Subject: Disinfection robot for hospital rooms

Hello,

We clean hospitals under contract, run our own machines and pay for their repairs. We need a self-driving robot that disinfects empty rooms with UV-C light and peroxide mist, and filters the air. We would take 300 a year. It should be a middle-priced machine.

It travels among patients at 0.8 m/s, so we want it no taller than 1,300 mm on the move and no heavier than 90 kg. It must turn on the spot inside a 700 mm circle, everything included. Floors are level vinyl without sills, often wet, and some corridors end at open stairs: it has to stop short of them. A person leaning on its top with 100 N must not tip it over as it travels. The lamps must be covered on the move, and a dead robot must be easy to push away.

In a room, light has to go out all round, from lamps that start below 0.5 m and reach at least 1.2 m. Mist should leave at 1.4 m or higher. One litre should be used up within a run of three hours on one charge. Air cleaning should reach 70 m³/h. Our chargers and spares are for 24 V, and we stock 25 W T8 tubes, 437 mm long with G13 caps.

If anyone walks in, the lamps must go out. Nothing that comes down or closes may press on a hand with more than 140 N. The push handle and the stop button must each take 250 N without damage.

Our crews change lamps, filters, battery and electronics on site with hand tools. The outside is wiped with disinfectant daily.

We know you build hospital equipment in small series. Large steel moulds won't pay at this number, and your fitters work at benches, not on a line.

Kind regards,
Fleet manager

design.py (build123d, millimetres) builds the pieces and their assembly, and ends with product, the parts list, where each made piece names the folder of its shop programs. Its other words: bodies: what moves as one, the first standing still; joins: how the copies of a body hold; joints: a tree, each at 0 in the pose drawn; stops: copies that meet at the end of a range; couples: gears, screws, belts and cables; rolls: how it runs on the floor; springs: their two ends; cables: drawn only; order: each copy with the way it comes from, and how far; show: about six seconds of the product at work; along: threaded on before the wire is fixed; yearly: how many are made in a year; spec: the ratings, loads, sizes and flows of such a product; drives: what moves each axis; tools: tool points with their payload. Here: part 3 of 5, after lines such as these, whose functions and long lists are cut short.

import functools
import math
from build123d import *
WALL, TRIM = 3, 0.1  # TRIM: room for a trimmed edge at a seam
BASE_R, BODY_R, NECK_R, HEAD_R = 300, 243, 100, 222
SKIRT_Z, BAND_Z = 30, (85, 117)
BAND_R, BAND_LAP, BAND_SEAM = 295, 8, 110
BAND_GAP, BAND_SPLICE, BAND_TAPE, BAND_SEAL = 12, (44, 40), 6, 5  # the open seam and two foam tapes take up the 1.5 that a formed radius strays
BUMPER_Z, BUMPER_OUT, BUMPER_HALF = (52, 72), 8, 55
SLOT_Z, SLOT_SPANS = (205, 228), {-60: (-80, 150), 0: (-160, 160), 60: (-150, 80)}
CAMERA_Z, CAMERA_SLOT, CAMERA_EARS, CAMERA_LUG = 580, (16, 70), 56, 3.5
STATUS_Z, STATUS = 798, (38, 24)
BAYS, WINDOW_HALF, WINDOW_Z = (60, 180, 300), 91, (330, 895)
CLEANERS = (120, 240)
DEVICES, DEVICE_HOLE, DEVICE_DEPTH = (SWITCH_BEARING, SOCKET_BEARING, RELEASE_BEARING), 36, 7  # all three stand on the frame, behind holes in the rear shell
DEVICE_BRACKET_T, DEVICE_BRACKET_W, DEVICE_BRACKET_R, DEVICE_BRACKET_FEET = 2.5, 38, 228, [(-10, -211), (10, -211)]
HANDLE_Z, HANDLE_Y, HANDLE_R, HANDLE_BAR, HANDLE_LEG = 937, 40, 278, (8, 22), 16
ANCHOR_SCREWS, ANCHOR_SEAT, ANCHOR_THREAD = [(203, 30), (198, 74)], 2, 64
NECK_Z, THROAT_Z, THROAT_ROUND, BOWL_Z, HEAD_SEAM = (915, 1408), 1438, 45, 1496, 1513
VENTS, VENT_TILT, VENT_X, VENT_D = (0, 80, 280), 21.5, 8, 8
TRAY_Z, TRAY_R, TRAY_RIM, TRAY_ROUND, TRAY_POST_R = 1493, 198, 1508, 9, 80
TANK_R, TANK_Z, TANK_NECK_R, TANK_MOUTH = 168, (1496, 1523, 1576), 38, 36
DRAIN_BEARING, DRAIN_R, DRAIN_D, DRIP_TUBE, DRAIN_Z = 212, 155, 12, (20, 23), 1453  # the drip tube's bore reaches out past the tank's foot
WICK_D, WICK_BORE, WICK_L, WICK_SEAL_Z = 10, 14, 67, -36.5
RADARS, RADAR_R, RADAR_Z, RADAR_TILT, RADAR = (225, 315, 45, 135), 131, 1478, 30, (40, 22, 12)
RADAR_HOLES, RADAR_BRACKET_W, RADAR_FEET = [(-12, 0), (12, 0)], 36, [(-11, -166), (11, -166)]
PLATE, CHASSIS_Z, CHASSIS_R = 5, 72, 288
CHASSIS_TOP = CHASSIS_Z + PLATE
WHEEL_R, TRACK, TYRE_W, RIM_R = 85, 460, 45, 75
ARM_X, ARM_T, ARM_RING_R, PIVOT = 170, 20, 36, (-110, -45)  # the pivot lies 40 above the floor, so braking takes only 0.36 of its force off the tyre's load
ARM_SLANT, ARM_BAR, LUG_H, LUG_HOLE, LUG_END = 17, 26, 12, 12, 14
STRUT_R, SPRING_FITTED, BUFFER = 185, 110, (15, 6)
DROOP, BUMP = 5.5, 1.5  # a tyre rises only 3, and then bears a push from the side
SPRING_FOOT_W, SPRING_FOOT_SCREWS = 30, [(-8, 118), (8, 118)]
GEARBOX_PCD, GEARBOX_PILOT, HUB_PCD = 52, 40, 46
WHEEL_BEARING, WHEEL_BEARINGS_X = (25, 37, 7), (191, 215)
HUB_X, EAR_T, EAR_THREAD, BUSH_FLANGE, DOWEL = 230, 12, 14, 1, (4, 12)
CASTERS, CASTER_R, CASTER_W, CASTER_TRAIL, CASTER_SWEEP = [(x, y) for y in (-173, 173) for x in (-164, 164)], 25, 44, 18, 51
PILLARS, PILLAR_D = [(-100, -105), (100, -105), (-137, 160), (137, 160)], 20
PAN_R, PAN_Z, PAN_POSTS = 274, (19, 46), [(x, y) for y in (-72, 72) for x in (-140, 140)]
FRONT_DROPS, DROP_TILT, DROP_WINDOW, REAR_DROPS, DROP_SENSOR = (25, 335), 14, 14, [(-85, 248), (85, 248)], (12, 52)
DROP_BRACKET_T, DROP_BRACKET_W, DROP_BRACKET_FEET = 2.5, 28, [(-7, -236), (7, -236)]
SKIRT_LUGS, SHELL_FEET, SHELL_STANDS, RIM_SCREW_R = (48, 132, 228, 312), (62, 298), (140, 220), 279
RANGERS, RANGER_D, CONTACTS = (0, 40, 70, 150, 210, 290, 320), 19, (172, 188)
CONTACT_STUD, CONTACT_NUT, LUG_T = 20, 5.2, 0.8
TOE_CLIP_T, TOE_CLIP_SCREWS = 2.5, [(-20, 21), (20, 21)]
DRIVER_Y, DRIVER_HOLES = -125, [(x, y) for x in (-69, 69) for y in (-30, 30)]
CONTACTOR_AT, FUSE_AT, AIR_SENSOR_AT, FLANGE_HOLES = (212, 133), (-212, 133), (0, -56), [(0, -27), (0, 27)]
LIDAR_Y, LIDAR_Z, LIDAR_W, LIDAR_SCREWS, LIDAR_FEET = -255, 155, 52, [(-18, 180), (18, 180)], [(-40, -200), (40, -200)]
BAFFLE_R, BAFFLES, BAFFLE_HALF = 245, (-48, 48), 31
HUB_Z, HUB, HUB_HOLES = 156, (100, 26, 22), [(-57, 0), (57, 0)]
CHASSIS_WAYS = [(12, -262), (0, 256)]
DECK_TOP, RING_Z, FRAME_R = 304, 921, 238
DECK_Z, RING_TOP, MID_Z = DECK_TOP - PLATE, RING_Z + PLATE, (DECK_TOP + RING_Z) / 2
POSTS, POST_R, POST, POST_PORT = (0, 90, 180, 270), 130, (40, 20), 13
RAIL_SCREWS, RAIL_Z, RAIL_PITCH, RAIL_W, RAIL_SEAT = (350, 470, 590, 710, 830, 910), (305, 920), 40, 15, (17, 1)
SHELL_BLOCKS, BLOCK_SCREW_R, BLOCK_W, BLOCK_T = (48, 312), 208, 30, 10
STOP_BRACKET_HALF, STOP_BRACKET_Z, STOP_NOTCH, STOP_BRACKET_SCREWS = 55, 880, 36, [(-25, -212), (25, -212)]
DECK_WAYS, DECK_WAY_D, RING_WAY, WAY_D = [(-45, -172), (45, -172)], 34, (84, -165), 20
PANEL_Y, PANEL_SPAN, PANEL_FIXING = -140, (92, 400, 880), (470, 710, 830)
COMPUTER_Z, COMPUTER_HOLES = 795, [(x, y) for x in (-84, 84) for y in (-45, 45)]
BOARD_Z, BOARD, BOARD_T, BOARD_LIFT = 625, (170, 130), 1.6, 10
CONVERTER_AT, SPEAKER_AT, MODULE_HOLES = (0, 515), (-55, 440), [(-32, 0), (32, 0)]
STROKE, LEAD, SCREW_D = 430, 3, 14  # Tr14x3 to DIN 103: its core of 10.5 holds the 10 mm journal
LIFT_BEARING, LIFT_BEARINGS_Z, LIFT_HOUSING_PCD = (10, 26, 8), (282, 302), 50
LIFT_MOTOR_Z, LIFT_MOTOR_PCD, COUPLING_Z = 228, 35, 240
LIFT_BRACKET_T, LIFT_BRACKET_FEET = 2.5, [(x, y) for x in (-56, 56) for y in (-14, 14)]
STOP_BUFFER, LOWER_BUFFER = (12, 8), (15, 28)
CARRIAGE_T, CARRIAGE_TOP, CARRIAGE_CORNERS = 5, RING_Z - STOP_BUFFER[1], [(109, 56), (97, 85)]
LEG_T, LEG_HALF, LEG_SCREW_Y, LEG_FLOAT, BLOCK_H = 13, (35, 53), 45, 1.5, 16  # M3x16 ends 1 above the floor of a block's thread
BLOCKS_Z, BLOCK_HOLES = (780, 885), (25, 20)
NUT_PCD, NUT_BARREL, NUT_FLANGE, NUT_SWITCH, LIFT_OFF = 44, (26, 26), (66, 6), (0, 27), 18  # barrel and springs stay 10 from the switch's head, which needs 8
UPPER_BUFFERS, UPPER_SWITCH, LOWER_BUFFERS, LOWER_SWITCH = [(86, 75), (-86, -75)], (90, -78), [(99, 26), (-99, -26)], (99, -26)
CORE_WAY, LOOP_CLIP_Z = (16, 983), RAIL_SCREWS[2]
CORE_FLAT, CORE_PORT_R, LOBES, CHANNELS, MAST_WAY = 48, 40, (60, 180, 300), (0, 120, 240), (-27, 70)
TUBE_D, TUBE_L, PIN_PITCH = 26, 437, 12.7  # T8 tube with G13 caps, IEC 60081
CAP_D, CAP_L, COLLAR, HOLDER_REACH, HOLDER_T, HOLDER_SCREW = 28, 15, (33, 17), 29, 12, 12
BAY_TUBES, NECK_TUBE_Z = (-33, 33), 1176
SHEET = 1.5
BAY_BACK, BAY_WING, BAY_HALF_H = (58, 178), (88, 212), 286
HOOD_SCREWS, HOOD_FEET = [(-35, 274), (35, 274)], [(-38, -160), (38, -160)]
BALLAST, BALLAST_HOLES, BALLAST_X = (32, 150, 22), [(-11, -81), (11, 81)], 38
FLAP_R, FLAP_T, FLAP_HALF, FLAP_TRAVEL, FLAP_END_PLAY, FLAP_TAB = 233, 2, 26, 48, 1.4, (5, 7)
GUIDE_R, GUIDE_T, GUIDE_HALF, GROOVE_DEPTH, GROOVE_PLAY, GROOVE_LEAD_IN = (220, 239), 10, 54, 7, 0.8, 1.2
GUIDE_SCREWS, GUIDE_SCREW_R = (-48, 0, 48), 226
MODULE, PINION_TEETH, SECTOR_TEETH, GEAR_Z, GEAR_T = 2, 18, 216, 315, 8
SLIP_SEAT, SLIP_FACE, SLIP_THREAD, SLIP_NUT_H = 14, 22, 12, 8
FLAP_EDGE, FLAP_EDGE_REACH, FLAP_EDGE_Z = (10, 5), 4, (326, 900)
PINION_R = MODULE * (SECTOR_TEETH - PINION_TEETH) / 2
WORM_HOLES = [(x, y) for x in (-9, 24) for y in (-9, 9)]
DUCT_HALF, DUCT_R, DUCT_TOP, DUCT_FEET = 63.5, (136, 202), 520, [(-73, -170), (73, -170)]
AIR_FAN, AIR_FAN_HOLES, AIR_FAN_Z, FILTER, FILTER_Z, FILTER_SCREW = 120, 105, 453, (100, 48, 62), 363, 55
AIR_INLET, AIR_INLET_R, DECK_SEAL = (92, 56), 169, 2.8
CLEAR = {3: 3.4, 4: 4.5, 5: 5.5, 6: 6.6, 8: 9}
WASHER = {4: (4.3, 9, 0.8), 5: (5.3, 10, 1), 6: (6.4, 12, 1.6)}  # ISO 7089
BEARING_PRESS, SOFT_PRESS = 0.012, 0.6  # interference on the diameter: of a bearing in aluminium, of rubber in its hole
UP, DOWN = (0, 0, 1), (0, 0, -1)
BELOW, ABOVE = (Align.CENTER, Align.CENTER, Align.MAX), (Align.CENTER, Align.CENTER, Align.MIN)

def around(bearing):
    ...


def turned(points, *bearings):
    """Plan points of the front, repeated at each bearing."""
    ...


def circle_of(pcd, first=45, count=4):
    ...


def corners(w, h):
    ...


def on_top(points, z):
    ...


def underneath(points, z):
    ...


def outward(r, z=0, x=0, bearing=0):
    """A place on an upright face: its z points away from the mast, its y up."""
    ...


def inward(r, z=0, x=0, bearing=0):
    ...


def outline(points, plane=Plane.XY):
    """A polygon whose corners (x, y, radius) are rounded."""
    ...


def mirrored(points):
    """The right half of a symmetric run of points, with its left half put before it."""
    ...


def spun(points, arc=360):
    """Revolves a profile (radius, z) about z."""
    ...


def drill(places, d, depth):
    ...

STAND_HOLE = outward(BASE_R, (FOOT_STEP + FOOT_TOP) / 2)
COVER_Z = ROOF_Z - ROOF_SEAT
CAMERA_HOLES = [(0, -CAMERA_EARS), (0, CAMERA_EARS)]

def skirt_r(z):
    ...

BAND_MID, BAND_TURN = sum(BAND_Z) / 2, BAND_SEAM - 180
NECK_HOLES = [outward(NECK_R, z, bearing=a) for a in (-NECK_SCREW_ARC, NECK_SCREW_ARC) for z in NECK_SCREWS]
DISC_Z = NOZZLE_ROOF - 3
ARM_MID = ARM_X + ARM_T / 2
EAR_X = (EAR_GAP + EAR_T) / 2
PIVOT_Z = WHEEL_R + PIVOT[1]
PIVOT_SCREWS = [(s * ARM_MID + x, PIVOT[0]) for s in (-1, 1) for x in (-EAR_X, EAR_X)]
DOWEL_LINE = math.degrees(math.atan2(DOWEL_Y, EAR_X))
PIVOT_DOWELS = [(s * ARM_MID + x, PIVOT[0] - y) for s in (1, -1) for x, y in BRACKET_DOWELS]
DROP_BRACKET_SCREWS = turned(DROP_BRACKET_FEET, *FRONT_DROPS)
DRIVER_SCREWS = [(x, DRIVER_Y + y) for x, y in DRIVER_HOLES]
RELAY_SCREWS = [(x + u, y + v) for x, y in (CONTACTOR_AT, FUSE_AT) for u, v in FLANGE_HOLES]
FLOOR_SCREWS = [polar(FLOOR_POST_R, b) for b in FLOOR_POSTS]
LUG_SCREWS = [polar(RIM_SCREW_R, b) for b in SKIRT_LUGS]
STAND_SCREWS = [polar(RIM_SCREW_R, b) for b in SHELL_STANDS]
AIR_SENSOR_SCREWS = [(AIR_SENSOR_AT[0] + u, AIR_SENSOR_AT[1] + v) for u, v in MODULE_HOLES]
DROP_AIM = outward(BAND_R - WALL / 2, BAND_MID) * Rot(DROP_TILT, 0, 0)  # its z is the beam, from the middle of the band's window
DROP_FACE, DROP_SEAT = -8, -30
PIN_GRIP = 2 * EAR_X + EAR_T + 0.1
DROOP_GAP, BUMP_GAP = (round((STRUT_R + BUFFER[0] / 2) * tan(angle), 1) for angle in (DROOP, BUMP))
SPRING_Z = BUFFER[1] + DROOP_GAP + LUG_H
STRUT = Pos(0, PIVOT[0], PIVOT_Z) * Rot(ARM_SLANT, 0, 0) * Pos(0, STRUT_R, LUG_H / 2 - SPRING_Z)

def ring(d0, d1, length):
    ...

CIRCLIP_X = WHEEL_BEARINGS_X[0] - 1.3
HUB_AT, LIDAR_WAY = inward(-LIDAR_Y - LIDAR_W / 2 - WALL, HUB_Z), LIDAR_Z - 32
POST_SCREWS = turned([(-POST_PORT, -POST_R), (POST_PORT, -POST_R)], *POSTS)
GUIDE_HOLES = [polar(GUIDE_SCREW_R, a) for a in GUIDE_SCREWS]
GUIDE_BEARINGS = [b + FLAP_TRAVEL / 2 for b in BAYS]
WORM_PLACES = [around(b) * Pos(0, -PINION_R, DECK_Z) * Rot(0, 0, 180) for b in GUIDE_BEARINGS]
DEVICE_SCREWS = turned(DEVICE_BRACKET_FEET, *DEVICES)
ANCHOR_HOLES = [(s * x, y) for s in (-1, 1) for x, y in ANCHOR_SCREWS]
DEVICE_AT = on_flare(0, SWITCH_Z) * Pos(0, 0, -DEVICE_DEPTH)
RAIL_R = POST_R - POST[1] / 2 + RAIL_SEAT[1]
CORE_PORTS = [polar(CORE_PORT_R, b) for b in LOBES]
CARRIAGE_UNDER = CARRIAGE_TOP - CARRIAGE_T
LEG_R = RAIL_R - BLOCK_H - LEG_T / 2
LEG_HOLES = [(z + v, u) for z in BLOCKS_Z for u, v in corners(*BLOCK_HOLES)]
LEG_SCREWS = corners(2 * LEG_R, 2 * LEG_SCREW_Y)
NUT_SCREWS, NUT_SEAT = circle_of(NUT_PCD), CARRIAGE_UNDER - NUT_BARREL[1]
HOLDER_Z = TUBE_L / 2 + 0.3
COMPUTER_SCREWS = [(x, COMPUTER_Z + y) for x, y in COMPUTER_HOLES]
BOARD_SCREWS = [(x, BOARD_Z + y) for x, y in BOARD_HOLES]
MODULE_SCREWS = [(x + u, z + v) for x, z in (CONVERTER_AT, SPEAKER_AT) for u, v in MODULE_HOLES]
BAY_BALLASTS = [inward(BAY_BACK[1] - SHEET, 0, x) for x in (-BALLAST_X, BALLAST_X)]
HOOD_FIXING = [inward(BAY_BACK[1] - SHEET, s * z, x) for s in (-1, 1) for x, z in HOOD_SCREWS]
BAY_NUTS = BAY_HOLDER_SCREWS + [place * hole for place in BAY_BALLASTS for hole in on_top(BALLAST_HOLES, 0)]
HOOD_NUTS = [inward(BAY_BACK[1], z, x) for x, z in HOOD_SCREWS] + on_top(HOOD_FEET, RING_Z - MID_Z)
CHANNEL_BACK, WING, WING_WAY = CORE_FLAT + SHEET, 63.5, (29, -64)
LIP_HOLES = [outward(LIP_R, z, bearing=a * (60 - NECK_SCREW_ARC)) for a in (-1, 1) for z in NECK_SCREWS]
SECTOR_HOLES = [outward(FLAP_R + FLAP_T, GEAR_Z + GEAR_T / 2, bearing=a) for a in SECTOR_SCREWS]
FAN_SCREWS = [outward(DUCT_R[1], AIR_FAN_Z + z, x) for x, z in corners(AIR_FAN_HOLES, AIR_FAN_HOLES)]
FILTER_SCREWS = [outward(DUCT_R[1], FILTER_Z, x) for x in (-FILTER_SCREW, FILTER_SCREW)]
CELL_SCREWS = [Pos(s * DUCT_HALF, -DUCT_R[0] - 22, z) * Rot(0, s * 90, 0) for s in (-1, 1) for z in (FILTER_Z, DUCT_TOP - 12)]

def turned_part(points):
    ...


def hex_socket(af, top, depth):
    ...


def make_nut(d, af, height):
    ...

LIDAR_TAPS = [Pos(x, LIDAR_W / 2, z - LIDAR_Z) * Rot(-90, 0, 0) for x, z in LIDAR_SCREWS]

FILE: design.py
def make_lidar():
    with BuildPart() as lidar:
        with BuildSketch():
            RectangleRounded(LIDAR_W, LIDAR_W, 3)
        extrude(amount=SLOT_Z[0] - LIDAR_Z)
        drill(LIDAR_TAPS, 4, 8)
    return lidar.part


def make_lidar_window():
    return turned_part([(0, 0), (LIDAR_W / 2 - 0.5, 0), (LIDAR_W / 2 - 1.5, SLOT_Z[1] - SLOT_Z[0] + 1, 2), (0, SLOT_Z[1] - SLOT_Z[0] + 1)])


def make_ranger():
    sleeve = (RANGER_D + SOFT_PRESS) / 2
    return turned_part([(0, 1.2), (10, 1.2), (11, 0), (sleeve, 0), (sleeve, -3.5), (sleeve + 0.5, -3.5), (sleeve, -6), (sleeve, -16), (6, -20), (0, -20)])


def make_barrel_sensor(d, length):
    return turned_part([(0, 0), (d / 2 - 0.5, 0), (d / 2, 0.5), (d / 2, length), (0, length)])


RADAR_TAPS = underneath(RADAR_HOLES, 0)


def make_presence_sensor():
    with BuildPart() as sensor:
        with BuildSketch():
            RectangleRounded(*RADAR[:2], 3)
        extrude(amount=RADAR[2])
        drill(RADAR_TAPS, 3, 6)
    return sensor.part


def make_bumper():
    z0, z1 = BUMPER_Z
    with BuildPart() as bumper:
        revolve(outline([(skirt_r(z0), z0), (BASE_R + BUMPER_OUT, z0 + 1, 4), (BASE_R + BUMPER_OUT, z1 - 1, 4), (skirt_r(z1), z1)], Plane.XZ.rotated((0, 0, -90 - BUMPER_HALF))), Axis.Z, 2 * BUMPER_HALF)
    return bumper.part


def make_panel_device(bezel, height, depth):
    """The body of a 22 mm panel device; its bezel lies on z = 0."""
    return turned_part([(0, height), (bezel / 2 - 1.5, height), (bezel / 2, height - 1.5), (bezel / 2, 0), (11, 0), (11, -depth), (0, -depth)])


def make_release_knob():
    """Its ring lies folded, and is raised with a finger to pull it."""
    with BuildPart() as knob:
        add(make_panel_device(34, 1.6, 26))
        with Locations((0, 0, 1.6)):
            Torus(13, 1.4)
            Box(26, 6, 2.6)
    return knob.part


def make_cable_lug():
    with BuildPart() as lug:
        with BuildSketch():
            Circle(6)
            Rectangle(6, 12, align=(Align.CENTER, Align.MIN))
            Circle(WASHER[6][0] / 2, mode=Mode.SUBTRACT)
        extrude(amount=LUG_T)
        with Locations(Pos(0, 10, 3) * Rot(-90, 0, 0)):
            Cylinder(3, 8, align=ABOVE)
    return lug.part


def make_vent_plug():
    r = (VENT_D + SOFT_PRESS) / 2
    return turned_part([(2.5, 1), (r + 1, 1), (r + 1.7, 0), (r, 0), (r, -3.4), (r + 0.4, -3.4), (r - 0.8, -6), (2.5, -6)])


def make_stop_head():
    return turned_part([(0, 0), (13, 0), (13, 4), (20, 5), (20, 10, 2), (10, 12), (0, 12)])


def make_status_light():
    with BuildPart() as light:
        with BuildSketch(Plane.XY.offset(-14)):
            SlotOverall(STATUS[0] - 0.1, STATUS[1] - 0.1)
        extrude(amount=17)
        fillet(light.edges().group_by(Axis.Z)[-1], 2)
    return light.part


def make_camera():
    with BuildPart() as camera:
        with BuildSketch():
            SlotOverall(2 * CAMERA_EARS - 12, 22, rotation=90)
        extrude(amount=-22)
        with BuildSketch():
            SlotOverall(2 * CAMERA_EARS + 10, 10, rotation=90)
        extrude(amount=-CAMERA_LUG)
        with BuildSketch():
            RectangleRounded(CAMERA_SLOT[0] + 1, CAMERA_SLOT[1] + 6, 4)
        extrude(amount=2.8)
        drill(on_top(CAMERA_HOLES, 0), CLEAR[3], CAMERA_LUG)
    return camera.part


def make_rail():
    """MGN15 section, lying on y = 0."""
    section = mirrored([(7.5, 0), (7.5, 5), (6, 6.5), (7.5, 8), (7.5, 10)])
    holes = [Pos(0, 10, z) * Rot(-90, 0, 0) for z in range(RAIL_SCREWS[0], RAIL_Z[1], RAIL_PITCH)]
    with BuildPart() as rail:
        extrude(outline(section, Plane.XY.offset(RAIL_Z[0])), RAIL_Z[1] - RAIL_Z[0], dir=UP)
        drill(holes, 3.5, 10)
        drill(holes, 6, 4.5)
    return rail.part


BLOCK_TAPS = [Pos(x, BLOCK_H, z) * Rot(-90, 0, 0) for x, z in corners(*BLOCK_HOLES)]


def make_rail_block():
    with BuildPart() as block:
        extrude(outline(mirrored([(7.53, 10.03), (7.53, 7.98), (6.05, 6.5), (7.53, 5.02), (7.53, 4), (16, 4), (16, BLOCK_H)])), 21, both=True)
        drill(BLOCK_TAPS, 3, 4)
    return block.part


SCREW_SHOULDER = LIFT_BEARINGS_Z[1] + LIFT_BEARING[2]
SCREW_THREAD = (LIFT_BEARINGS_Z[0] - 10, LIFT_BEARINGS_Z[0])


def flat(x, z0, z1):
    """The flat on a shaft that a set screw bears on."""
    with Locations((x, 0, z0)):
        Box(2, 8, z1 - z0, align=(Align.MAX, Align.CENTER, Align.MIN), mode=Mode.SUBTRACT)


def make_lead_screw():
    with BuildPart() as screw:
        spun([(0, COUPLING_Z + 16), (4, COUPLING_Z + 16), (4, SCREW_THREAD[0]), (5, SCREW_THREAD[0]), (5, SCREW_SHOULDER), (SCREW_D / 2, SCREW_SHOULDER),
              (SCREW_D / 2, RING_TOP - 2), (SCREW_D / 2 - 2, RING_TOP), (0, RING_TOP)])
        flat(-3.5, COUPLING_Z + 16, COUPLING_Z + 29)
    return screw.part


def make_lead_nut():
    """The carriage only rests on its barrel; its flange slides on four shoulder screws."""
    bore, under = SCREW_D / 2 + 0.05, -NUT_FLANGE[1]
    with BuildPart() as nut:
        spun([(bore, NUT_BARREL[1]), (NUT_BARREL[0] / 2, NUT_BARREL[1]), (NUT_BARREL[0] / 2, 0), (NUT_FLANGE[0] / 2, 0), (NUT_FLANGE[0] / 2, under), (bore, under)])
        drill(on_top(NUT_SCREWS, 0), CLEAR[5], NUT_FLANGE[1])
    return nut.part


SHOULDER_L = NUT_BARREL[1] + NUT_FLANGE[1] + LIFT_OFF


def make_shoulder_screw():
    with BuildPart() as screw:
        spun([(0, 4), (4.5, 4), (4.5, 0), (2.5, 0), (2.5, -SHOULDER_L), (2, -SHOULDER_L), (2, -SHOULDER_L - CARRIAGE_T), (0, -SHOULDER_L - CARRIAGE_T)])
        hex_socket(2.5, 4, 2.5)
    return screw.part


COUPLING_TAPS = [Pos(-12.5, 0, z) * Rot(0, -90, 0) for z in (5, 25)]


def make_coupling():
    with BuildPart() as coupling:
        spun([(4.01, 0), (12.5, 0), (12.5, 10), (11.5, 10), (11.5, 20), (12.5, 20), (12.5, 30), (4.01, 30)])
        drill(COUPLING_TAPS, 4, 12.5)
    return coupling.part


LIFT_MOTOR_TAPS = on_top(circle_of(LIFT_MOTOR_PCD), 0)

def make_lift_motor():
    with BuildPart() as motor:
        spun([(0, -128), (17, -128), (17, -110), (20, -110), (20, -38), (21, -38), (21, 0), (12.5, 0), (12.5, 2), (4.03, 2), (4.03, -10), (7.03, -10), (7.03, -18.1), (0, -18.1)])
        drill(LIFT_MOTOR_TAPS, 4, 8)
    return motor.part


def make_lift_shaft():
    with BuildPart() as shaft:
        spun([(0, -18), (7, -18), (7, -10.05), (4, -10.05), (4, 26), (0, 26)])
        flat(-3.5, 12, 26)
    return shaft.part


WORM_TAPS = on_top(WORM_HOLES, 0)


def make_flap_motor():
    with BuildPart() as motor:
        with BuildSketch():
            with Locations((8, 0)):
                RectangleRounded(46, 32, 2)
        extrude(amount=-25)
        with Locations(Pos(31, -3, -12.7) * Rot(0, 90, 0)):
            Cylinder(12.2, 42, align=ABOVE)
        drill(on_top([(0, 0)], 0), 6.04, 18.1)
        drill(on_top([(0, 0)], -10), 12.06, 8.1)
        drill(WORM_TAPS, 3, 7)
    return motor.part


def make_flap_shaft():
    with BuildPart() as shaft:
        spun([(0, -18), (6, -18), (6, -10.05), (2.99, -10.05), (2.99, 23), (0, 23)])
        flat(-2.5, 6, 23)
    return shaft.part


SLIP_HUB = 10
SET_SCREW = Pos(-8.5, 0, -SLIP_HUB / 2) * Rot(0, -90, 0)


def make_slip_hub():
    """With the lower lining; the pinion turns on its seat."""
    seat, face, thread, top = SLIP_SEAT / 2 - 0.02, SLIP_FACE / 2, SLIP_THREAD / 2, GEAR_T + SLIP_NUT_H
    with BuildPart() as hub:
        spun([(3, -SLIP_HUB), (9, -SLIP_HUB), (9, -2), (face, -2), (face, 0), (seat, 0), (seat, GEAR_T - 1), (thread, GEAR_T - 0.5), (thread, top), (3, top)])
        drill([SET_SCREW * Pos(0, 0, 0.5)], 4, 9)
    return hub.part


def make_slip_nut():
    """The hub's adjusting nut, with its disc springs and the upper lining."""
    with BuildPart() as nut:
        add(make_nut(SLIP_THREAD, 17, SLIP_NUT_H))
        add(ring(SLIP_THREAD, SLIP_FACE, 3))
    return nut.part


def make_flap_edge():
    """A soft channel on the flap's closing edge, which lies at x = 0."""
    with BuildPart() as edge:
        with BuildSketch():
            with Locations((FLAP_EDGE[0] / 2 - FLAP_EDGE_REACH, 0)):
                SlotOverall(*FLAP_EDGE)
            Rectangle(FLAP_EDGE[0], FLAP_T - 0.2, align=(Align.MIN, Align.CENTER), mode=Mode.SUBTRACT)
        extrude(amount=FLAP_EDGE_Z[1] - FLAP_EDGE_Z[0])
    return edge.part


def make_flap_switch():
    """Flat inductive switch; it looks at the flap's inner face."""
    with BuildPart() as switch:
        Box(24, 9, 6, align=ABOVE)
        drill(on_top([(0, 0)], 6), CLEAR[4], 6)
    return switch.part


def make_tube():
    with BuildPart() as tube:
        Cylinder(TUBE_D / 2, TUBE_L - 4)
    return tube.part


def make_tube_cap():
    with BuildPart() as cap:
        spun([(0, 0), (CAP_D / 2, 0), (CAP_D / 2, -CAP_L), (TUBE_D / 2 + 0.03, -CAP_L), (TUBE_D / 2 + 0.03, -2), (0, -2)])
        with Locations((-PIN_PITCH / 2, 0), (PIN_PITCH / 2, 0)):
            Cylinder(1.2, 7, align=ABOVE)
    return cap.part


HOLDER_FIXING, HOLDER_HALF = Pos(0, HOLDER_REACH - 3, -HOLDER_SCREW) * Rot(90, 0, 0), 15


def make_lamp_holder():
    """G13: the pins go in by the slot, and a quarter turn locks them."""
    with BuildPart() as holder:
        extrude(outline(mirrored([(HOLDER_HALF, HOLDER_REACH), (HOLDER_HALF, -HOLDER_HALF, 10)])), HOLDER_T, dir=UP)
        with Locations((0, HOLDER_REACH, 0)):
            Box(20, 3, HOLDER_SCREW + 7, align=(Align.CENTER, Align.MAX, Align.MAX))
        with BuildSketch():
            Circle(PIN_PITCH / 2 + 1.22)
            Circle(PIN_PITCH / 2 - 1.22, mode=Mode.SUBTRACT)
            with Locations((0, PIN_PITCH / 2)):
                Rectangle(2.8, CAP_D, align=(Align.CENTER, Align.MAX))
        extrude(amount=8, mode=Mode.SUBTRACT)
        drill([HOLDER_FIXING], CLEAR[3], 3)
    return holder.part


CELL_TAPS, FILTER_TAPS = ([place * Pos(0, 0, -SHEET) for place in places] for places in (CELL_SCREWS, FILTER_SCREWS))


def make_plasma_cell():
    """A cassette that fills the duct down to the deck, so that all air passes the filter in its slot and then its plates."""
    half, plates_r = DUCT_HALF - SHEET, DUCT_R[1] - 30
    with BuildPart() as cell:
        extrude(outline(mirrored([(half, SHEET - DUCT_R[1], 2), (half, -DUCT_R[0])]), Plane.XY.offset(DECK_TOP)), DUCT_TOP - DECK_TOP, dir=UP)
        with Locations(outward(plates_r, AIR_FAN_Z)):
            Box(2 * DUCT_HALF, AIR_FAN + 2, 30, align=ABOVE, mode=Mode.SUBTRACT)
        with Locations((0, -AIR_INLET_R, DECK_TOP)):
            Box(*AIR_INLET, FILTER_Z - DECK_TOP, align=ABOVE, mode=Mode.SUBTRACT)
        with Locations(outward(DUCT_R[1], FILTER_Z)):
            Box(*[size + 0.4 for size in FILTER], align=BELOW, mode=Mode.SUBTRACT)
        with Locations(outward(plates_r, (FILTER_Z + DUCT_TOP - 20) / 2)):
            with GridLocations(12, 0, 8, 1):
                Box(10, DUCT_TOP - 20 - FILTER_Z, plates_r - DUCT_R[0] - 5, align=BELOW, mode=Mode.SUBTRACT)
        drill(CELL_TAPS, 4, 8)
        drill(FILTER_TAPS, 3, 6)
    return cell.part


def make_filter():
    with BuildPart() as cartridge:
        Box(*FILTER, align=BELOW)
        Box(2 * FILTER_SCREW + 12, FILTER[1] + 4, 2, align=ABOVE)
        drill(on_top([(-FILTER_SCREW, 0), (FILTER_SCREW, 0)], 2), CLEAR[3], 2)
    return cartridge.part


def make_bung():
    r = (TANK_MOUTH + SOFT_PRESS) / 2
    return turned_part([(0, 8), (6, 8), (6, 4), (22, 4), (22, 0), (r, 0), (r, -3.4), (r + 0.5, -3.4), (r - 1.5, -10), (r - 2.5, -10), (r - 2.5, 0), (0, 0)])


def make_wick_seal():
    """Its foot is squeezed from 2.4 to 2 between the cartridge and the tank's hole. Its stem sheathes the cartridge and presses on the disc's rim, so that a full tank can't weep."""
    bore, r, top = WICK_D / 2 - 0.1, (WICK_BORE + SOFT_PRESS) / 2, DISC_Z - WICK_SEAL_Z + 0.3
    return turned_part([(bore, top), (bore + 1.6, top), (bore + 1.6, 2), (r + 1.2, 2), (r + 1.2, 0), (r, 0), (r, -6.8), (r + 0.5, -6.8), (r - 0.6, -9), (bore, -9)])


def make_drip_tube():
    bore, r, length = DRIP_TUBE[0] / 2, DRIP_TUBE[1] / 2, TRAY_Z - DRAIN_Z - 4
    return turned_part([(bore, 0), (r + 4, 0), (r + 4, -2), (r, -2), (r, -length), (bore, -length)])


def make_grommet(hole, plate):
    r = hole / 2
    return turned_part([(r - 3, -2), (r + 1, -2), (r + 1, 0), (r, 0), (r, plate), (r + 2, plate), (r + 2, plate + 2), (r - 3, plate + 2)])


LOOP_D, CLIP_REACH = 6, 15


def make_loop_clip():
    """Grips the two mast cables side by side."""
    with BuildPart() as clip:
        with BuildSketch(Plane.XZ):
            with Locations((CLIP_REACH, LOOP_D / 2 + 1.5)):
                SlotCenterToCenter(LOOP_D, LOOP_D + 3)
            with Locations((-5, 0)):
                Rectangle(CLIP_REACH + 2, 3, align=Align.MIN)
            with Locations((CLIP_REACH, LOOP_D / 2 + 1.5)):
                SlotCenterToCenter(LOOP_D, LOOP_D, mode=Mode.SUBTRACT)
        extrude(amount=5, both=True)
        drill(on_top([(0, 0)], 3), CLEAR[3], 3)
    return clip.part


def make_stud_buffer():
    r, height = LOWER_BUFFER[0] / 2, LOWER_BUFFER[1]
    return turned_part([(0, height), (r, height, 1.5), (r, 0), (2.5, 0), (2.5, -8), (0, -8)])


def make_buffer():
    return turned_part([(0, 0), (STOP_BUFFER[0] / 2, 0), (0.42 * STOP_BUFFER[0], -STOP_BUFFER[1]), (0, -STOP_BUFFER[1])])


# ---------------------------------------------------------------- Where each copy stands, and the order of assembly

PLACES, STANDARDS, JOINS, ORDER = {}, {}, [], []
BODIES = {"frame": []}
JOINTS, COUPLES, DRIVES, STOPS, SPRINGS = [], [], [], [], []
HERE = Location()
# Every screw in a metal thread goes in with medium threadlocker.
SCREW_KINDS = {"ISO4762": "Cap screw", "ISO7380": "Button screw", "ISO10642": "Countersunk screw", "ISO4026": "Set screw", "TAPPING": "Tapping screw"}


def copies(piece, *places):
    """Enters copies of a piece, and gives their names."""
    before = PLACES.setdefault(piece, [])
    before += places
    return [f"{piece}-{k + 1}" for k in range(len(before) - len(places), len(before))]


def screws(standard, places):
    kind, size = standard.split()
    STANDARDS[piece := f"{SCREW_KINDS[kind]} {size}"] = standard
    return copies(piece, *places)


def way(place, local=UP):
    return [round(v, 6) for v in (place * Pos(*local)).position - place.position]


def point(place, x=0, y=0, z=0):
    return [round(v, 3) for v in (place * Pos(x, y, z)).position]


def place_of(name):
    piece, _, number = name.rpartition("-")
    return PLACES[piece][int(number) - 1]


def put(names, direction=UP, travel=60):
    return [{"put": list(names), "from": list(direction), "travel": travel}]


def pushed(names, travel=25, local=UP):
    """Steps that put each copy in along its own axis; those that come the same way share a step."""
    ways = {}
    for name in names:
        ways.setdefault(tuple(round(v, 4) + 0 for v in way(place_of(name), local)), []).append(name)
    return [step for direction, some in ways.items() for step in put(some, direction, travel)]


def group(name, first, *steps):
    return [{"group": name, "steps": [{"put": list(first)}, *(step for some in steps for step in some)]}]


def join(kind, names, others):
    """Each of the names to its partner, or all of them to one."""
    JOINS.extend([a, b, kind] for a, b in zip(names, others * (len(names) // len(others))))


def clinched(sheet, holes, t=SHEET, d=3):
    """Presses a nut into the far face of a sheet piece at each of its holes; gives the nuts."""
    nuts = copies(f"Clinch nut M{d}", *[place_of(sheet[0]) * hole * Pos(0, 0, -t) * Rot(180, 0, 0) for hole in holes])
    join("press", nuts, sheet)
    return nuts


def washed(standard, places):
    """Screws with a washer under the head; gives the copies and their steps."""
    d = int(standard.split()[1][1])
    washers = copies(f"Washer M{d}", *places)
    heads = screws(standard, [place * Pos(0, 0, WASHER[d][2]) for place in places])
    return washers + heads, lambda travel: pushed(washers, travel) + pushed(heads, travel)


def hinge(name, on, moves, at, axis, **more):
    JOINTS.append({"name": name, "type": "hinge", "on": on, "moves": moves, "at": list(at), "axis": list(axis), **more})


# Base: casters, wheel drives, supply, lidar
chassis = copies("Chassis", Pos(0, 0, CHASSIS_Z))
ORDER += [{"put": chassis}]
for b, stand in zip(SHELL_STANDS, copies("Shell stand", *map(around, SHELL_STANDS))):
    insert = copies("Insert M4", around(b) * STAND_HOLE * Pos(0, 0, -WALL - 0.1))
    join("press", insert, [stand])  # set hot; its knurls hold
    ORDER += group(f"stand at {b}", [stand], pushed(insert, 15)) + put([f"@stand at {b}"], UP, 80)
ORDER += pushed(screws("TAPPING 4.8x19", underneath(STAND_SCREWS, CHASSIS_Z)))
ROLLING = []
for k, (x, y) in enumerate(CASTERS, 1):
    caster = copies("Caster stem", Pos(x, y, CHASSIS_Z)) + copies("Caster fork", Pos(x, y, CHASSIS_Z)) + copies("Caster wheel", Pos(x, y + CASTER_TRAIL, CASTER_R) * Rot(0, 90, 0))
    BODIES[f"caster fork {k}"], BODIES[f"caster wheel {k}"] = caster[1:2], caster[2:]
    hinge(f"caster swivel {k}", "frame", f"caster fork {k}", (x, y, CHASSIS_Z - 10), UP)
    hinge(f"caster roll {k}", f"caster fork {k}", f"caster wheel {k}", (x, y + CASTER_TRAIL, CASTER_R), (1, 0, 0))
    ROLLING.append([f"caster roll {k}", caster[2]])
    ORDER += put(caster, DOWN, 40)
ORDER += put(copies("Caster nut", *on_top(CASTERS, CHASSIS_TOP)), UP, 30)
pivot_brackets = copies("Pivot bracket", *underneath([(s * ARM_MID, PIVOT[0]) for s in (1, -1)], CHASSIS_Z))
dowels = copies("Dowel", *underneath(PIVOT_DOWELS[::2], CHASSIS_TOP))
# A keyed punch presses each diamond pin in with its lands square to the line from the round dowel.
diamond_pins = copies("Diamond pin", *[place * around(DOWEL_LINE) for place in underneath(PIVOT_DOWELS[1::2], CHASSIS_TOP)])
for side, bracket, *pins in zip(("left", "right"), pivot_brackets, dowels, diamond_pins):
    join("press", pins, [bracket])
    ORDER += group(f"{side} bracket with dowels", [bracket], put(pins, UP, 15)) + put([f"@{side} bracket with dowels"], DOWN)
ORDER += pushed(screws("ISO4762 M6x16", on_top(PIVOT_SCREWS, CHASSIS_TOP)), 18)

for s, side, bracket in ((1, "left", pivot_brackets[0]), (-1, "right", pivot_brackets[1])):
    axis = Plane((0, 0, WHEEL_R), x_dir=(0, s, 0), z_dir=(s, 0, 0)).location
    along = lambda x: axis * Pos(0, 0, x)
    out, back = (s, 0, 0), (-s, 0, 0)
    at_pivot = lambda x, facing: Pos(s * ARM_MID + facing * x, PIVOT[0], PIVOT_Z) * Rot(0, 90 * facing, 0)
    arm = copies("Swing arm", Plane((s * ARM_MID, 0, WHEEL_R), x_dir=(0, 1, 0), z_dir=(1, 0, 0)).location * around(ARM_SLANT))
    bushes = copies("Pivot bush", at_pivot(ARM_T / 2, 1), at_pivot(ARM_T / 2, -1))
    gearmotor = copies("Wheel gearbox", along(ARM_X)) + copies("Wheel motor", along(ARM_X - 55)) + copies("Wheel brake", along(ARM_X - 89)) + copies("Wheel encoder", along(ARM_X - 113))
    shaft = copies("Wheel gearbox shaft", along(ARM_X))
    housing, axle, hub, tyre = (copies(piece, axis) for piece in ("Wheel housing", "Axle", "Wheel hub", "Tyre"))
    outer, inner = (copies(f"Wheel bearing {part} ring", *map(along, WHEEL_BEARINGS_X)) for part in ("outer", "inner"))
    circlip = copies("Axle circlip", along(CIRCLIP_X + 0.05))
    housing_screws = screws("ISO4762 M5x35", [axis * p for p in on_top(circle_of(GEARBOX_PCD), ARM_X + ARM_T + 6)])
    hub_screws = screws("ISO4762 M5x12", [axis * p for p in on_top(circle_of(HUB_PCD, 0), HUB_X + 6)])
    pin = copies("Pivot pin", at_pivot(EAR_X + EAR_T / 2, s))
    pin_clip = copies("Pivot clip", at_pivot(EAR_X + EAR_T / 2 - PIN_GRIP - 1.05, s) * Rot(0, 0, 90 + 90 * s))
    bolt_at = lambda z: Pos(s * ARM_MID, 0) * STRUT * Pos(0, 0, z)
    bolt, spring, buffers = copies("Spring bolt", bolt_at(0)), copies("Suspension spring", bolt_at(SPRING_Z)), copies("Arm buffer", bolt_at(0), bolt_at(SPRING_Z + BUMP_GAP))
    BODIES[f"{side} arm"] = arm + bushes + gearmotor + housing + outer + housing_screws
    BODIES[f"{side} wheel"] = shaft + axle + hub + tyre + inner + circlip + hub_screws
    join("press", bushes, arm), join("press", outer, housing), join("press", inner, axle), join("glue", tyre, hub), join("snap", circlip + pin_clip, axle + pin), join("press", buffers, bolt)
    hinge(f"{side} suspension", "frame", f"{side} arm", (s * ARM_MID, PIVOT[0], PIVOT_Z), (1, 0, 0), range=[-DROOP, BUMP])
    hinge(f"{side} wheel", f"{side} arm", f"{side} wheel", (s * TRACK / 2, 0, WHEEL_R), (1, 0, 0))
    STOPS += [{"joint": f"{side} suspension", "at": at, "between": [arm[0], buffer]} for at, buffer in zip((-DROOP, BUMP), buffers)]
    SPRINGS.append({"copy": spring[0], "from": [f"{side} arm", point(bolt_at(SPRING_Z))], "to": ["frame", point(bolt_at(SPRING_Z + SPRING_FITTED))]})
    DRIVES.append({"joint": f"{side} wheel", "by": [gearmotor[0], shaft[0]], "rated": 5, "peak": 12, "speed": 540, "brake": True})
    ROLLING.insert(0, [f"{side} wheel", tyre[0]])
    # No press force passes the balls: the first bearing goes onto the axle by its inner ring, and into the housing by a forked plate
    # between the axle's flange and its outer ring; a flat sleeve presses both rings of the second at once.
    ORDER += group(f"{side} axle with bearing", axle, put([outer[1], inner[1]], back, 40))
    ORDER += group(f"{side} bearing unit", housing, put([f"@{side} axle with bearing"], out, 50), put([outer[0], inner[0]], back, 25), put(circlip, back, 15))
    ORDER += group(f"{side} tyred wheel", hub, put(tyre, out, 50))
    ORDER += group(f"{side} drive", arm, pushed(bushes, 15), put(gearmotor + shaft, back, 45), put([f"@{side} bearing unit"], out, 40), pushed(housing_screws, 80),
                   put([f"@{side} tyred wheel"], out, 50), pushed(hub_screws))
    ORDER += put([f"@{side} drive"], DOWN, 180) + put(pin, out) + put(pin_clip, DOWN, 30)
    ORDER += group(f"{side} spring pack", bolt, pushed(spring, 160, DOWN), pushed(buffers[1:], 60, DOWN))
    ORDER += put([f"@{side} spring pack"], way(STRUT), 100) + pushed(buffers[:1], 20, DOWN) + put(copies("Spring foot", Pos(s * ARM_MID, 0)), DOWN, 40)
    ORDER += pushed(screws("ISO4762 M5x10", underneath([(s * ARM_MID + x, y) for x, y in SPRING_FOOT_SCREWS], CHASSIS_Z - PLATE)) + screws("ISO4762 M5x16", [bolt_at(-PLATE) * Rot(180, 0, 0)]), 18)

ORDER += put(copies("Toe clip", HERE)) + pushed(screws("ISO4762 M5x8", on_top(TOE_CLIP_SCREWS, CHASSIS_TOP + TOE_CLIP_T)))
ORDER += put(copies("Air sensor", Pos(*AIR_SENSOR_AT, CHASSIS_TOP))) + pushed(screws("ISO7380 M3x8", on_top(AIR_SENSOR_SCREWS, CHASSIS_TOP + 3)))
ORDER += put(copies("Grommet", *on_top(CHASSIS_WAYS, CHASSIS_Z)), UP, 20)
ORDER += put(copies("Wheel driver", Pos(0, DRIVER_Y, CHASSIS_TOP)) + copies("Contactor", Pos(*CONTACTOR_AT, CHASSIS_TOP)) + copies("Main fuse", Pos(*FUSE_AT, CHASSIS_TOP)), UP, 120)
ORDER += pushed(screws("ISO4762 M4x8", on_top(DRIVER_SCREWS + RELAY_SCREWS, CHASSIS_TOP + 3)))
ORDER += put(copies("Drop sensor", *on_top(REAR_DROPS, PAN_Z[1] - 6)), UP, 60) + put(copies("Drop sensor nut", *on_top(REAR_DROPS, CHASSIS_TOP)), UP, 30)
ORDER += put(copies("Drop bracket", *map(around, FRONT_DROPS))) + pushed(screws("ISO4762 M4x8", on_top(DROP_BRACKET_SCREWS, CHASSIS_TOP + DROP_BRACKET_T)))
backward = lambda along: [around(b) * DROP_AIM * Pos(0, 0, along) * Rot(180, 0, 0) for b in FRONT_DROPS]
ORDER += pushed(copies("Drop sensor", *backward(DROP_FACE)), 35, DOWN) + pushed(copies("Drop sensor nut", *backward(DROP_SEAT + 6)), 30, DOWN)
ORDER += pushed(copies("Drop sensor nut", *backward(DROP_SEAT - DROP_BRACKET_T)), 30)
lidar = copies("Lidar", Pos(0, LIDAR_Y, LIDAR_Z)) + copies("Lidar window", Pos(0, LIDAR_Y, SLOT_Z[0]))
ORDER += group("lidar on its bracket", copies("Lidar bracket", HERE), put(lidar, (0, -1, 0)), pushed(screws("ISO4762 M4x10", [inward(-LIDAR_Y - LIDAR_W / 2 - WALL, z, x) for x, z in LIDAR_SCREWS])),
               pushed(copies("Sensor hub", HUB_AT), 50), pushed(screws("ISO7380 M3x6", [HUB_AT * hole for hole in on_top(HUB_HOLES, 3)])))
ORDER += put(["@lidar on its bracket"], UP, 100) + pushed(screws("ISO4762 M5x8", on_top(LIDAR_FEET, CHASSIS_TOP + WALL)))
FLOOR_POST = SLOT_Z[0] - WALL - CHASSIS_TOP
slot_floor, baffle = copies("Slot floor", Pos(0, 0, SLOT_Z[0] - WALL)), copies("Slot baffle", *[around(b) * Pos(0, 0, SLOT_Z[0]) for b in BAFFLES])
join("glue", baffle, slot_floor)  # solvent cement
ORDER += put(copies("Floor standoff", *on_top(FLOOR_SCREWS, CHASSIS_TOP)), UP, 30) + put(slot_floor, UP, 80) + pushed(screws("ISO7380 M4x8", on_top(FLOOR_SCREWS, SLOT_Z[0]))) + put(baffle, UP, 80)

# Skirt and band
skirt, band = copies("Skirt", HERE), copies("Band", around(BAND_TURN))
lugs, bumpers = copies("Skirt lug", *map(around, SKIRT_LUGS)), copies("Bumper", around(0), around(180))
band_tape, band_seal, splice = copies("Band tape", Pos(0, 0, BAND_Z[0] - BAND_TAPE)), copies("Band seal", Pos(0, 0, BAND_Z[1])), copies("Band splice", around(BAND_SEAM))
join("glue", band_tape + lugs + bumpers, skirt), join("glue", band_tape + band_seal + splice, band)  # lugs and splice by solvent cement, the others by their own adhesive
ORDER += group("taped band", band, put(band_tape, DOWN, 20), put(band_seal, UP, 20))
ORDER += group("skirt and band", skirt, pushed(lugs, 30, (0, 1, 0)), put(["@taped band"]), pushed(splice, 30, (0, 1, 0)), pushed(bumpers, 150, (0, -1, 0)))
ORDER += put(["@skirt and band"], DOWN, 140) + washed("ISO4762 M5x16", underneath(LUG_SCREWS, CHASSIS_Z - BLOCK_T))[1](60)
rangers = copies("Ranger", *[outward(BAND_R, BAND_MID, bearing=b) for b in RANGERS])
join("press", rangers, band)
ORDER += pushed(rangers, 30) + pushed(copies("Charging contact", *[outward(BAND_R, BAND_MID, bearing=b) for b in CONTACTS]))
# The back nut alone holds a contact in the band; its lug is clamped between the two nuts, metal to metal.
LUG_R = BAND_R - WALL - 0.07 - WASHER[6][2] - CONTACT_NUT
for piece, r in (("Washer M6", LUG_R + CONTACT_NUT + WASHER[6][2]), ("Contact back nut", LUG_R + CONTACT_NUT), ("Cable lug", LUG_R), ("Contact nut", LUG_R - LUG_T)):
    ORDER += pushed(copies(piece, *[inward(r, BAND_MID, bearing=b) for b in CONTACTS]), CONTACT_STUD)

# Deck with the lift's drive, the flaps' drives and the posts, built on the bench
deck = copies("Deck", Pos(0, 0, DECK_Z))
deck_seal = copies("Deck seal", Pos(0, 0, DECK_Z))
join("glue", deck_seal, deck)  # by its own tape
lift_housing, lead_screw, lead_nut = copies("Lift housing", HERE), copies("Lead screw", around(90)), copies("Lead nut", Pos(0, 0, NUT_SEAT))
outer, inner = (copies(f"Lift bearing {part} ring", *[Pos(0, 0, z) for z in LIFT_BEARINGS_Z]) for part in ("outer", "inner"))
lock_nut, coupling = copies("Lock nut", Pos(0, 0, LIFT_BEARINGS_Z[0] - 5)), copies("Coupling", around(90) * Pos(0, 0, COUPLING_Z))
lift_motor, lift_shaft = copies("Lift motor", Pos(0, 0, LIFT_MOTOR_Z)), copies("Lift motor shaft", around(90) * Pos(0, 0, LIFT_MOTOR_Z))
coupling_screws = screws("ISO4026 M4x8", [place_of(coupling[0]) * tap_at * Pos(0, 0, -1) for tap_at in COUPLING_TAPS])
BODIES["lead screw"] = lead_screw + inner + lock_nut + coupling + coupling_screws + lift_shaft
join("press", outer, lift_housing), join("press", inner, lead_screw)
# The upper bearing is pressed onto the screw by its inner ring, then into the housing by a tube on its outer ring; the lower one by both rings at once.
ORDER += group("screw with upper bearing", lead_screw, put([outer[1], inner[1]], DOWN))
ORDER += group("screw in its bearings", lift_housing, put(["@screw with upper bearing"]), put([outer[0], inner[0]], DOWN, 40), put(lock_nut, DOWN, 30), put(coupling, DOWN, 30))
ORDER += group("lift motor on its bracket", copies("Lift bracket", HERE), put(lift_motor + lift_shaft, DOWN, 40), pushed(screws("ISO4762 M4x8", on_top(circle_of(LIFT_MOTOR_PCD), LIFT_MOTOR_Z + LIFT_BRACKET_T))))
deck_steps = put(deck_seal, UP, 20) + put(["@screw in its bearings"], UP, 80) + pushed(screws("ISO4762 M4x10", on_top(circle_of(LIFT_HOUSING_PCD), SCREW_SHOULDER)))
deck_steps += put(["@lift motor on its bracket"], DOWN, 80) + pushed(screws("ISO4762 M5x8", underneath(LIFT_BRACKET_FEET, DECK_Z - LIFT_BRACKET_T))) + pushed(coupling_screws, 40)
deck_steps += put(copies("Deck grommet", *on_top(DECK_WAYS, DECK_Z)), UP, 20)
lower_buffers = copies("Stud buffer", *on_top(LOWER_BUFFERS, DECK_TOP))
deck_steps += put(lower_buffers, UP, 30) + put(copies("Lift switch", Pos(*LOWER_SWITCH, DECK_TOP + LOWER_BUFFER[1] - 1.5) * Rot(180, 0, 0)), UP, 40)
deck_steps += put(copies("Lift switch nut", Pos(*LOWER_SWITCH, DECK_TOP)), UP, 30)
deck_steps += put(copies("Device bracket", *map(around, DEVICES)), DOWN) + pushed(screws("ISO7380 M4x8", underneath(DEVICE_SCREWS, DECK_Z - DEVICE_BRACKET_T)))
for piece, b in zip(("Main switch", "Charging socket", "Release knob"), DEVICES):
    deck_steps += pushed(copies(piece, around(b) * DEVICE_AT), 40) + pushed(copies("Panel nut", around(b) * DEVICE_AT * Pos(0, 0, -DEVICE_BRACKET_T) * Rot(180, 0, 0)), 40)
# Each pinion slips at 0.35 N m, which is 18 N at the flap's soft edge, so a finger stops the flap and pushes it back, with or without power.
# A flap that doesn't reach its shut switch in time is opened again.
flap_steps = []
for k, (bay, place) in enumerate(zip(BAYS, WORM_PLACES), 1):
    gear = around(bay + FLAP_TRAVEL / 2) * Pos(0, -PINION_R, GEAR_Z) * Rot(0, 0, -90)
    motor, shaft, pinion = copies("Flap motor", place), copies("Flap motor shaft", gear * Pos(0, 0, DECK_Z - GEAR_Z)), copies("Pinion", gear)
    slip_hub, slip_nut, set_screw = copies("Slip hub", gear), copies("Slip hub nut", gear * Pos(0, 0, GEAR_T)), screws("ISO4026 M4x6", [gear * SET_SCREW])
    flap, sector = (copies(piece, around(bay + FLAP_TRAVEL)) for piece in ("Flap", "Sector"))
    soft_edge = copies("Flap edge", around(bay + FLAP_TRAVEL - FLAP_HALF) * Pos(0, -FLAP_R - FLAP_T / 2, FLAP_EDGE_Z[0]))
    join("glue", soft_edge, flap)
    sector_screws = screws("ISO7380 M3x10", [around(bay + FLAP_TRAVEL) * p for p in SECTOR_HOLES])
    BODIES[f"flap {k}"], BODIES[f"flap pinion {k}"] = flap + sector + sector_screws + soft_edge, shaft + slip_hub + set_screw + pinion + slip_nut
    hinge(f"flap {k}", "frame", f"flap {k}", (0, 0, MID_Z), UP, range=[-FLAP_TRAVEL, 0])
    hinge(f"flap pinion {k}", "frame", f"flap pinion {k}", point(gear), UP)
    COUPLES.append({"follows": f"flap pinion {k}", "drive": f"flap {k}", "ratio": SECTOR_TEETH / PINION_TEETH, "between": [pinion[0], sector[0]]})
    DRIVES.append({"joint": f"flap {k}", "by": [motor[0], shaft[0]], "rated": 4, "peak": 4.2, "speed": 12, "brake": True})
    deck_steps += put(motor + shaft, DOWN, 40) + pushed(screws("ISO4762 M3x10", [place * p for p in on_top(WORM_HOLES, PLATE)]))
    deck_steps += put(slip_hub, UP, 30) + pushed(set_screw, 15) + put(pinion, UP, 30) + put(slip_nut, UP, 30)
    ORDER += group(f"flap {k} with its sector", flap, put(sector, UP, 620), pushed(sector_screws), pushed(soft_edge, 15, (-1, 0, 0)))
    flap_steps += put([f"@flap {k} with its sector"], UP, 640)
deck_steps += put(copies("Flap guide", *[around(b) * Pos(0, 0, DECK_TOP) for b in GUIDE_BEARINGS]), UP, 30)
deck_steps += pushed(screws("ISO4762 M4x10", on_top(turned(GUIDE_HOLES, *GUIDE_BEARINGS), DECK_TOP + GUIDE_T - 4.5)))
post_at = lambda b: around(b) * Pos(0, -POST_R, DECK_TOP)
sliders, legs, post_steps = [], [], put(copies("Post", *map(post_at, POSTS[::2])), UP, 640)
for b in POSTS[1::2]:
    rail, blocks = copies("Rail", around(b) * Pos(0, -RAIL_R)), copies("Rail block", *[around(b) * Pos(0, -RAIL_R, z) for z in BLOCKS_Z])
    leg = copies("Carriage leg", inward(LEG_R, bearing=b) * around(90))
    block_screws = screws("ISO4762 M3x16", [place_of(leg[0]) * hole for hole in on_top(LEG_HOLES, LEG_T / 2)])
    legs += leg
    sliders += blocks + leg + block_screws
    ORDER += group(f"post with rail at {b}", copies("Rail post", post_at(b)), pushed(rail, 30, (0, 1, 0)), pushed(screws("ISO4762 M3x12", [inward(RAIL_R - 5.5, z, bearing=b) for z in RAIL_SCREWS])),
                   put(blocks[:1], UP, 200), put(blocks[1:], UP, 80), pushed(leg), pushed(block_screws))
    post_steps += put([f"@post with rail at {b}"], UP, 640)
LOOP_CLIP = inward(POST_R - POST[1] / 2, LOOP_CLIP_Z, bearing=180)
deck_steps += post_steps + pushed(screws("ISO4762 M6x16", underneath(POST_SCREWS, DECK_Z)))
deck_steps += pushed(copies("Loop clip", LOOP_CLIP)) + pushed(screws("ISO7380 M3x8", [LOOP_CLIP * Pos(0, 0, 3)]))
PANEL = outward(-PANEL_Y)
on_panel = lambda points, z=0: [PANEL * place for place in on_top(points, WALL + z)]
panel = copies("Board panel", PANEL)
ORDER += group("panel with nuts", panel, pushed(clinched(panel, on_top(COMPUTER_SCREWS, WALL), WALL, 4), 10))
deck_steps += put(["@panel with nuts"], UP, 640) + pushed(screws("ISO10642 M3x8", on_panel([(0, z) for z in PANEL_FIXING])))
modules = [copies(piece, *on_panel([at]))[0] for piece, at in (("Computer", (0, COMPUTER_Z)), ("Converter", CONVERTER_AT), ("Speaker", SPEAKER_AT))]
deck_steps += pushed(modules, 60) + pushed(screws("ISO7380 M4x8", on_panel(COMPUTER_SCREWS, 3))) + pushed(screws("ISO7380 M3x6", on_panel(MODULE_SCREWS, 3)))
deck_steps += pushed(copies("Board standoff", *on_panel(BOARD_SCREWS))) + pushed(copies("Control board", *on_panel([(0, BOARD_Z)], BOARD_LIFT)), 40)
deck_steps += pushed(screws("ISO7380 M3x6", on_panel(BOARD_SCREWS, BOARD_LIFT + BOARD_T)))
deck_steps += put(copies("Pillar", *on_top(PILLARS, CHASSIS_TOP)), DOWN, 80) + pushed(screws("ISO7380 M8x20", on_top(PILLARS, DECK_TOP)), 30) + flap_steps

def lamp(middle, where):
    """A tube between two holders; middle's -y looks out of the reflector. Gives its copies, the holders' steps and the tube's step."""
    ends = [middle, middle * Rot(0, 180, 0)]
    holders = copies(f"{where} lamp holder", *[end * Pos(0, 0, HOLDER_Z) for end in ends])
    holder_screws = screws("ISO7380 M3x8", [end * Pos(0, 0, HOLDER_Z) * HOLDER_FIXING for end in ends])
    caps = copies("Tube cap", *[end * Pos(0, 0, TUBE_L / 2) for end in ends])
    collars = copies(f"{where} tube collar", *[end * Pos(0, 0, TUBE_L / 2 - CAP_L - COLLAR[1]) for end in ends])
    tube = copies("UV tube", middle) + caps + collars
    join("press", collars, tube[:1]), join("glue", caps, tube[:1])
    join("snap", caps[:1], holders[:1])  # a bayonet at both ends: a quarter turn into the contact springs
    turn = {"at": point(middle), "axis": list(UP), "angle": 90}
    return holders + holder_screws + tube, pushed(holders, 60, (0, -1, 0)) + pushed(holder_screws, 60), [{**put(tube, way(middle, (0, -1, 0)))[0], "turn": turn}]


# Lamp bays, which complete the deck
tube_steps = []
for b in BAYS:
    middle = around(b) * Pos(0, 0, MID_Z)
    hoods = copies("Bay hood", middle, middle * Rot(0, 180, 0))
    ballasts = copies("Ballast", *[middle * place for place in BAY_BALLASTS])
    reflector = copies("Bay reflector", middle)
    steps = pushed(clinched(reflector, BAY_NUTS), 10)
    for hood, end, direction in zip(hoods, ("upper", "lower"), (UP, DOWN)):
        ORDER += group(f"{end} hood at {b}", [hood], pushed(clinched([hood], HOOD_NUTS), 10))
        steps += put([f"@{end} hood at {b}"], direction, 70)
    steps += pushed(screws("ISO7380 M3x6", [middle * place for place in HOOD_FIXING])) + pushed(ballasts, 30)
    steps += pushed(screws("ISO7380 M3x6", [place_of(name) * hole for name in ballasts for hole in on_top(BALLAST_HOLES, 3)]))
    for x in BAY_TUBES:
        _, holder_steps, tube_step = lamp(middle * Pos(x, -BAY_BACK[1] - HOLDER_REACH), "Bay")
        steps += holder_steps
        tube_steps += tube_step
    ORDER += group(f"bay at {b}", reflector, steps)
    deck_steps += put([f"@bay at {b}"], UP, 640)
ORDER += group("deck with drives, posts and bays", deck, deck_steps, pushed(screws("ISO7380 M3x8", underneath(turned(HOOD_FEET, *BAYS), DECK_Z))))
ORDER += put(["@deck with drives, posts and bays"], UP, 220) + pushed(screws("ISO7380 M8x20", underneath(PILLARS, CHASSIS_Z)), 70)

# Mast: core, lamp channels and ballasts on the carriage
carriage, core = copies("Carriage", HERE), copies("Mast core", HERE)
core_screws = screws("ISO4762 M5x16", underneath(CORE_PORTS, CARRIAGE_UNDER))
reflectors = copies("Neck reflector", *map(around, CHANNELS))
neck_ballasts = copies("Ballast", *[outward(CORE_FLAT, NECK_TUBE_Z, bearing=b) for b in LOBES])
ballast_screws = screws("ISO7380 M3x6", [place_of(name) * hole for name in neck_ballasts for hole in on_top(BALLAST_HOLES, 3)])
nut_springs = copies("Nut spring", *on_top(NUT_SCREWS, NUT_SEAT))
nut_screws = copies("Shoulder screw", *underneath(NUT_SCREWS, CARRIAGE_UNDER - SHOULDER_L))
nut_switch = copies("Lift switch", Pos(*NUT_SWITCH, NUT_SEAT + 2.5)) + copies("Lift switch nut", *underneath([NUT_SWITCH], CARRIAGE_UNDER))
mast = carriage + core + core_screws + reflectors + neck_ballasts + ballast_screws + sliders + nut_screws + nut_switch
mast_grommets = copies("Grommet", Pos(*MAST_WAY, CARRIAGE_UNDER), Pos(*MAST_WAY, NECK_Z[1]))
mast_steps = put(mast_grommets[:1], UP, 20) + put(nut_switch[:1], UP, 40) + put(nut_switch[1:], DOWN, 30) + put(core) + pushed(core_screws)
mast_steps += put(nut_springs, DOWN, 30) + put(lead_nut, DOWN, 40) + pushed(nut_screws, 60) + pushed(neck_ballasts, 40) + pushed(ballast_screws)
neck_tube_steps = []
for b, reflector in zip(CHANNELS, reflectors):
    nuts = clinched([reflector], LIP_HOLES)
    ORDER += group(f"channel at {b}", [reflector], pushed(nuts, 10))
    mast_steps += put([f"@channel at {b}"], way(around(b), (0, -1, 0)))
    parts, holder_steps, tube_step = lamp(around(b) * Pos(0, -CHANNEL_BACK - HOLDER_REACH, NECK_TUBE_Z), "Neck")
    mast += nuts + parts
    mast_steps += holder_steps
    # A neck tube goes in or out of the finished robot: its foot stands in the cover's hole, where it presses the soft lip aside.
    neck_tube_steps += [{"put": step["put"], "turn": step["turn"], "path": [way(around(b), move) for move in ((0, -38, 0), (0, 0, 26), (0, -200, 0))]} for step in tube_step]
neck_covers = copies("Neck cover", *map(around, LOBES))
neck_screws = screws("ISO10642 M3x8", [around(b) * hole for b in LOBES for hole in NECK_HOLES])
ORDER += group("mast", carriage, mast_steps, pushed(neck_covers, 60, (0, -1, 0)), pushed(neck_screws))
leg_screws, leg_steps = washed("ISO4762 M5x16", on_top(LEG_SCREWS, CARRIAGE_TOP))
ORDER += put(["@mast"], UP, 200) + leg_steps(30)  # the lead screw is turned to draw the nut on
mast += neck_covers + neck_screws + leg_screws + mast_grommets

# Air cleaners
for b in CLEANERS:
    here = around(b)
    duct = copies("Air duct", here)
    ORDER += group(f"air cleaner at {b}", duct, pushed(copies("Air fan", here * inward(DUCT_R[1] - SHEET, AIR_FAN_Z)), 50),
                   pushed(screws("TAPPING 4.8x13", [here * p for p in FAN_SCREWS])), pushed(copies("Plasma cell", here), 70, (0, 1, 0)), pushed(screws("ISO7380 M4x8", [here * p for p in CELL_SCREWS])),
                   pushed(copies("Filter", here * outward(DUCT_R[1], FILTER_Z)), 60), pushed(screws("ISO7380 M3x8", [here * p * Pos(0, 0, 2) for p in FILTER_SCREWS])))
    ORDER += put([f"@air cleaner at {b}"], UP, 640)
ORDER += pushed(screws("ISO7380 M4x6", on_top(turned(DUCT_FEET, *CLEANERS), DECK_TOP + SHEET)), 12)

# Top ring with the upper guides
top_ring, wiper = copies("Top ring", Pos(0, 0, RING_Z)), copies("Wiper", Pos(0, 0, RING_TOP))
upper_buffers = copies("Lift buffer", *on_top(UPPER_BUFFERS, RING_Z))
join("glue", wiper + upper_buffers, top_ring)
hung = lambda b, a, z: around(b + a) * Pos(0, -GUIDE_SCREW_R, z) * Rot(0, 180, 0)
ends = [hung(b, a, RING_Z - GUIDE_T) for b in GUIDE_BEARINGS for a in GUIDE_SCREWS[::2]]
ORDER += group("top ring with guides", top_ring, put(wiper), put(copies("Grommet", Pos(*RING_WAY, RING_Z)), UP, 20), put(upper_buffers, DOWN), put(copies("Lift switch", Pos(*UPPER_SWITCH, CARRIAGE_TOP + 1.5))),
               pushed(copies("Lift switch nut", Pos(*UPPER_SWITCH, RING_TOP)), 35),
               put(copies("Flap guide", *[around(b) * Pos(0, 0, RING_Z) * Rot(0, 180, 0) for b in GUIDE_BEARINGS]), DOWN),
               pushed(screws("ISO4762 M4x10", [hung(b, 0, RING_Z - GUIDE_T + 4.5) for b in GUIDE_BEARINGS])),
               pushed(copies("Flap switch", *ends)), pushed(screws("ISO7380 M4x20", [end * Pos(0, 0, 6) for end in ends])))
ORDER += put(["@top ring with guides"], UP, 520) + pushed(screws("ISO4762 M6x16", on_top(POST_SCREWS, RING_TOP)))
ORDER += pushed(screws("ISO7380 M3x8", on_top(turned(HOOD_FEET, *BAYS), RING_TOP)))
HANDLE_SIDES = [Pos(0, 0, HANDLE_Z), Pos(0, 0, HANDLE_Z) * Rot(0, 180, 0)]
ORDER += put(copies("Handle anchor", *HANDLE_SIDES)) + pushed(screws("ISO4762 M5x25", on_top(ANCHOR_HOLES, HANDLE_Z + HANDLE_BAR[1] / 2 - ANCHOR_SEAT)), 35)
ORDER += put(copies("Stop bracket", HERE)) + pushed(screws("ISO4762 M5x8", on_top(STOP_BRACKET_SCREWS, RING_TOP + WALL)))
COVER_POST = COVER_Z - RING_TOP - 0.5
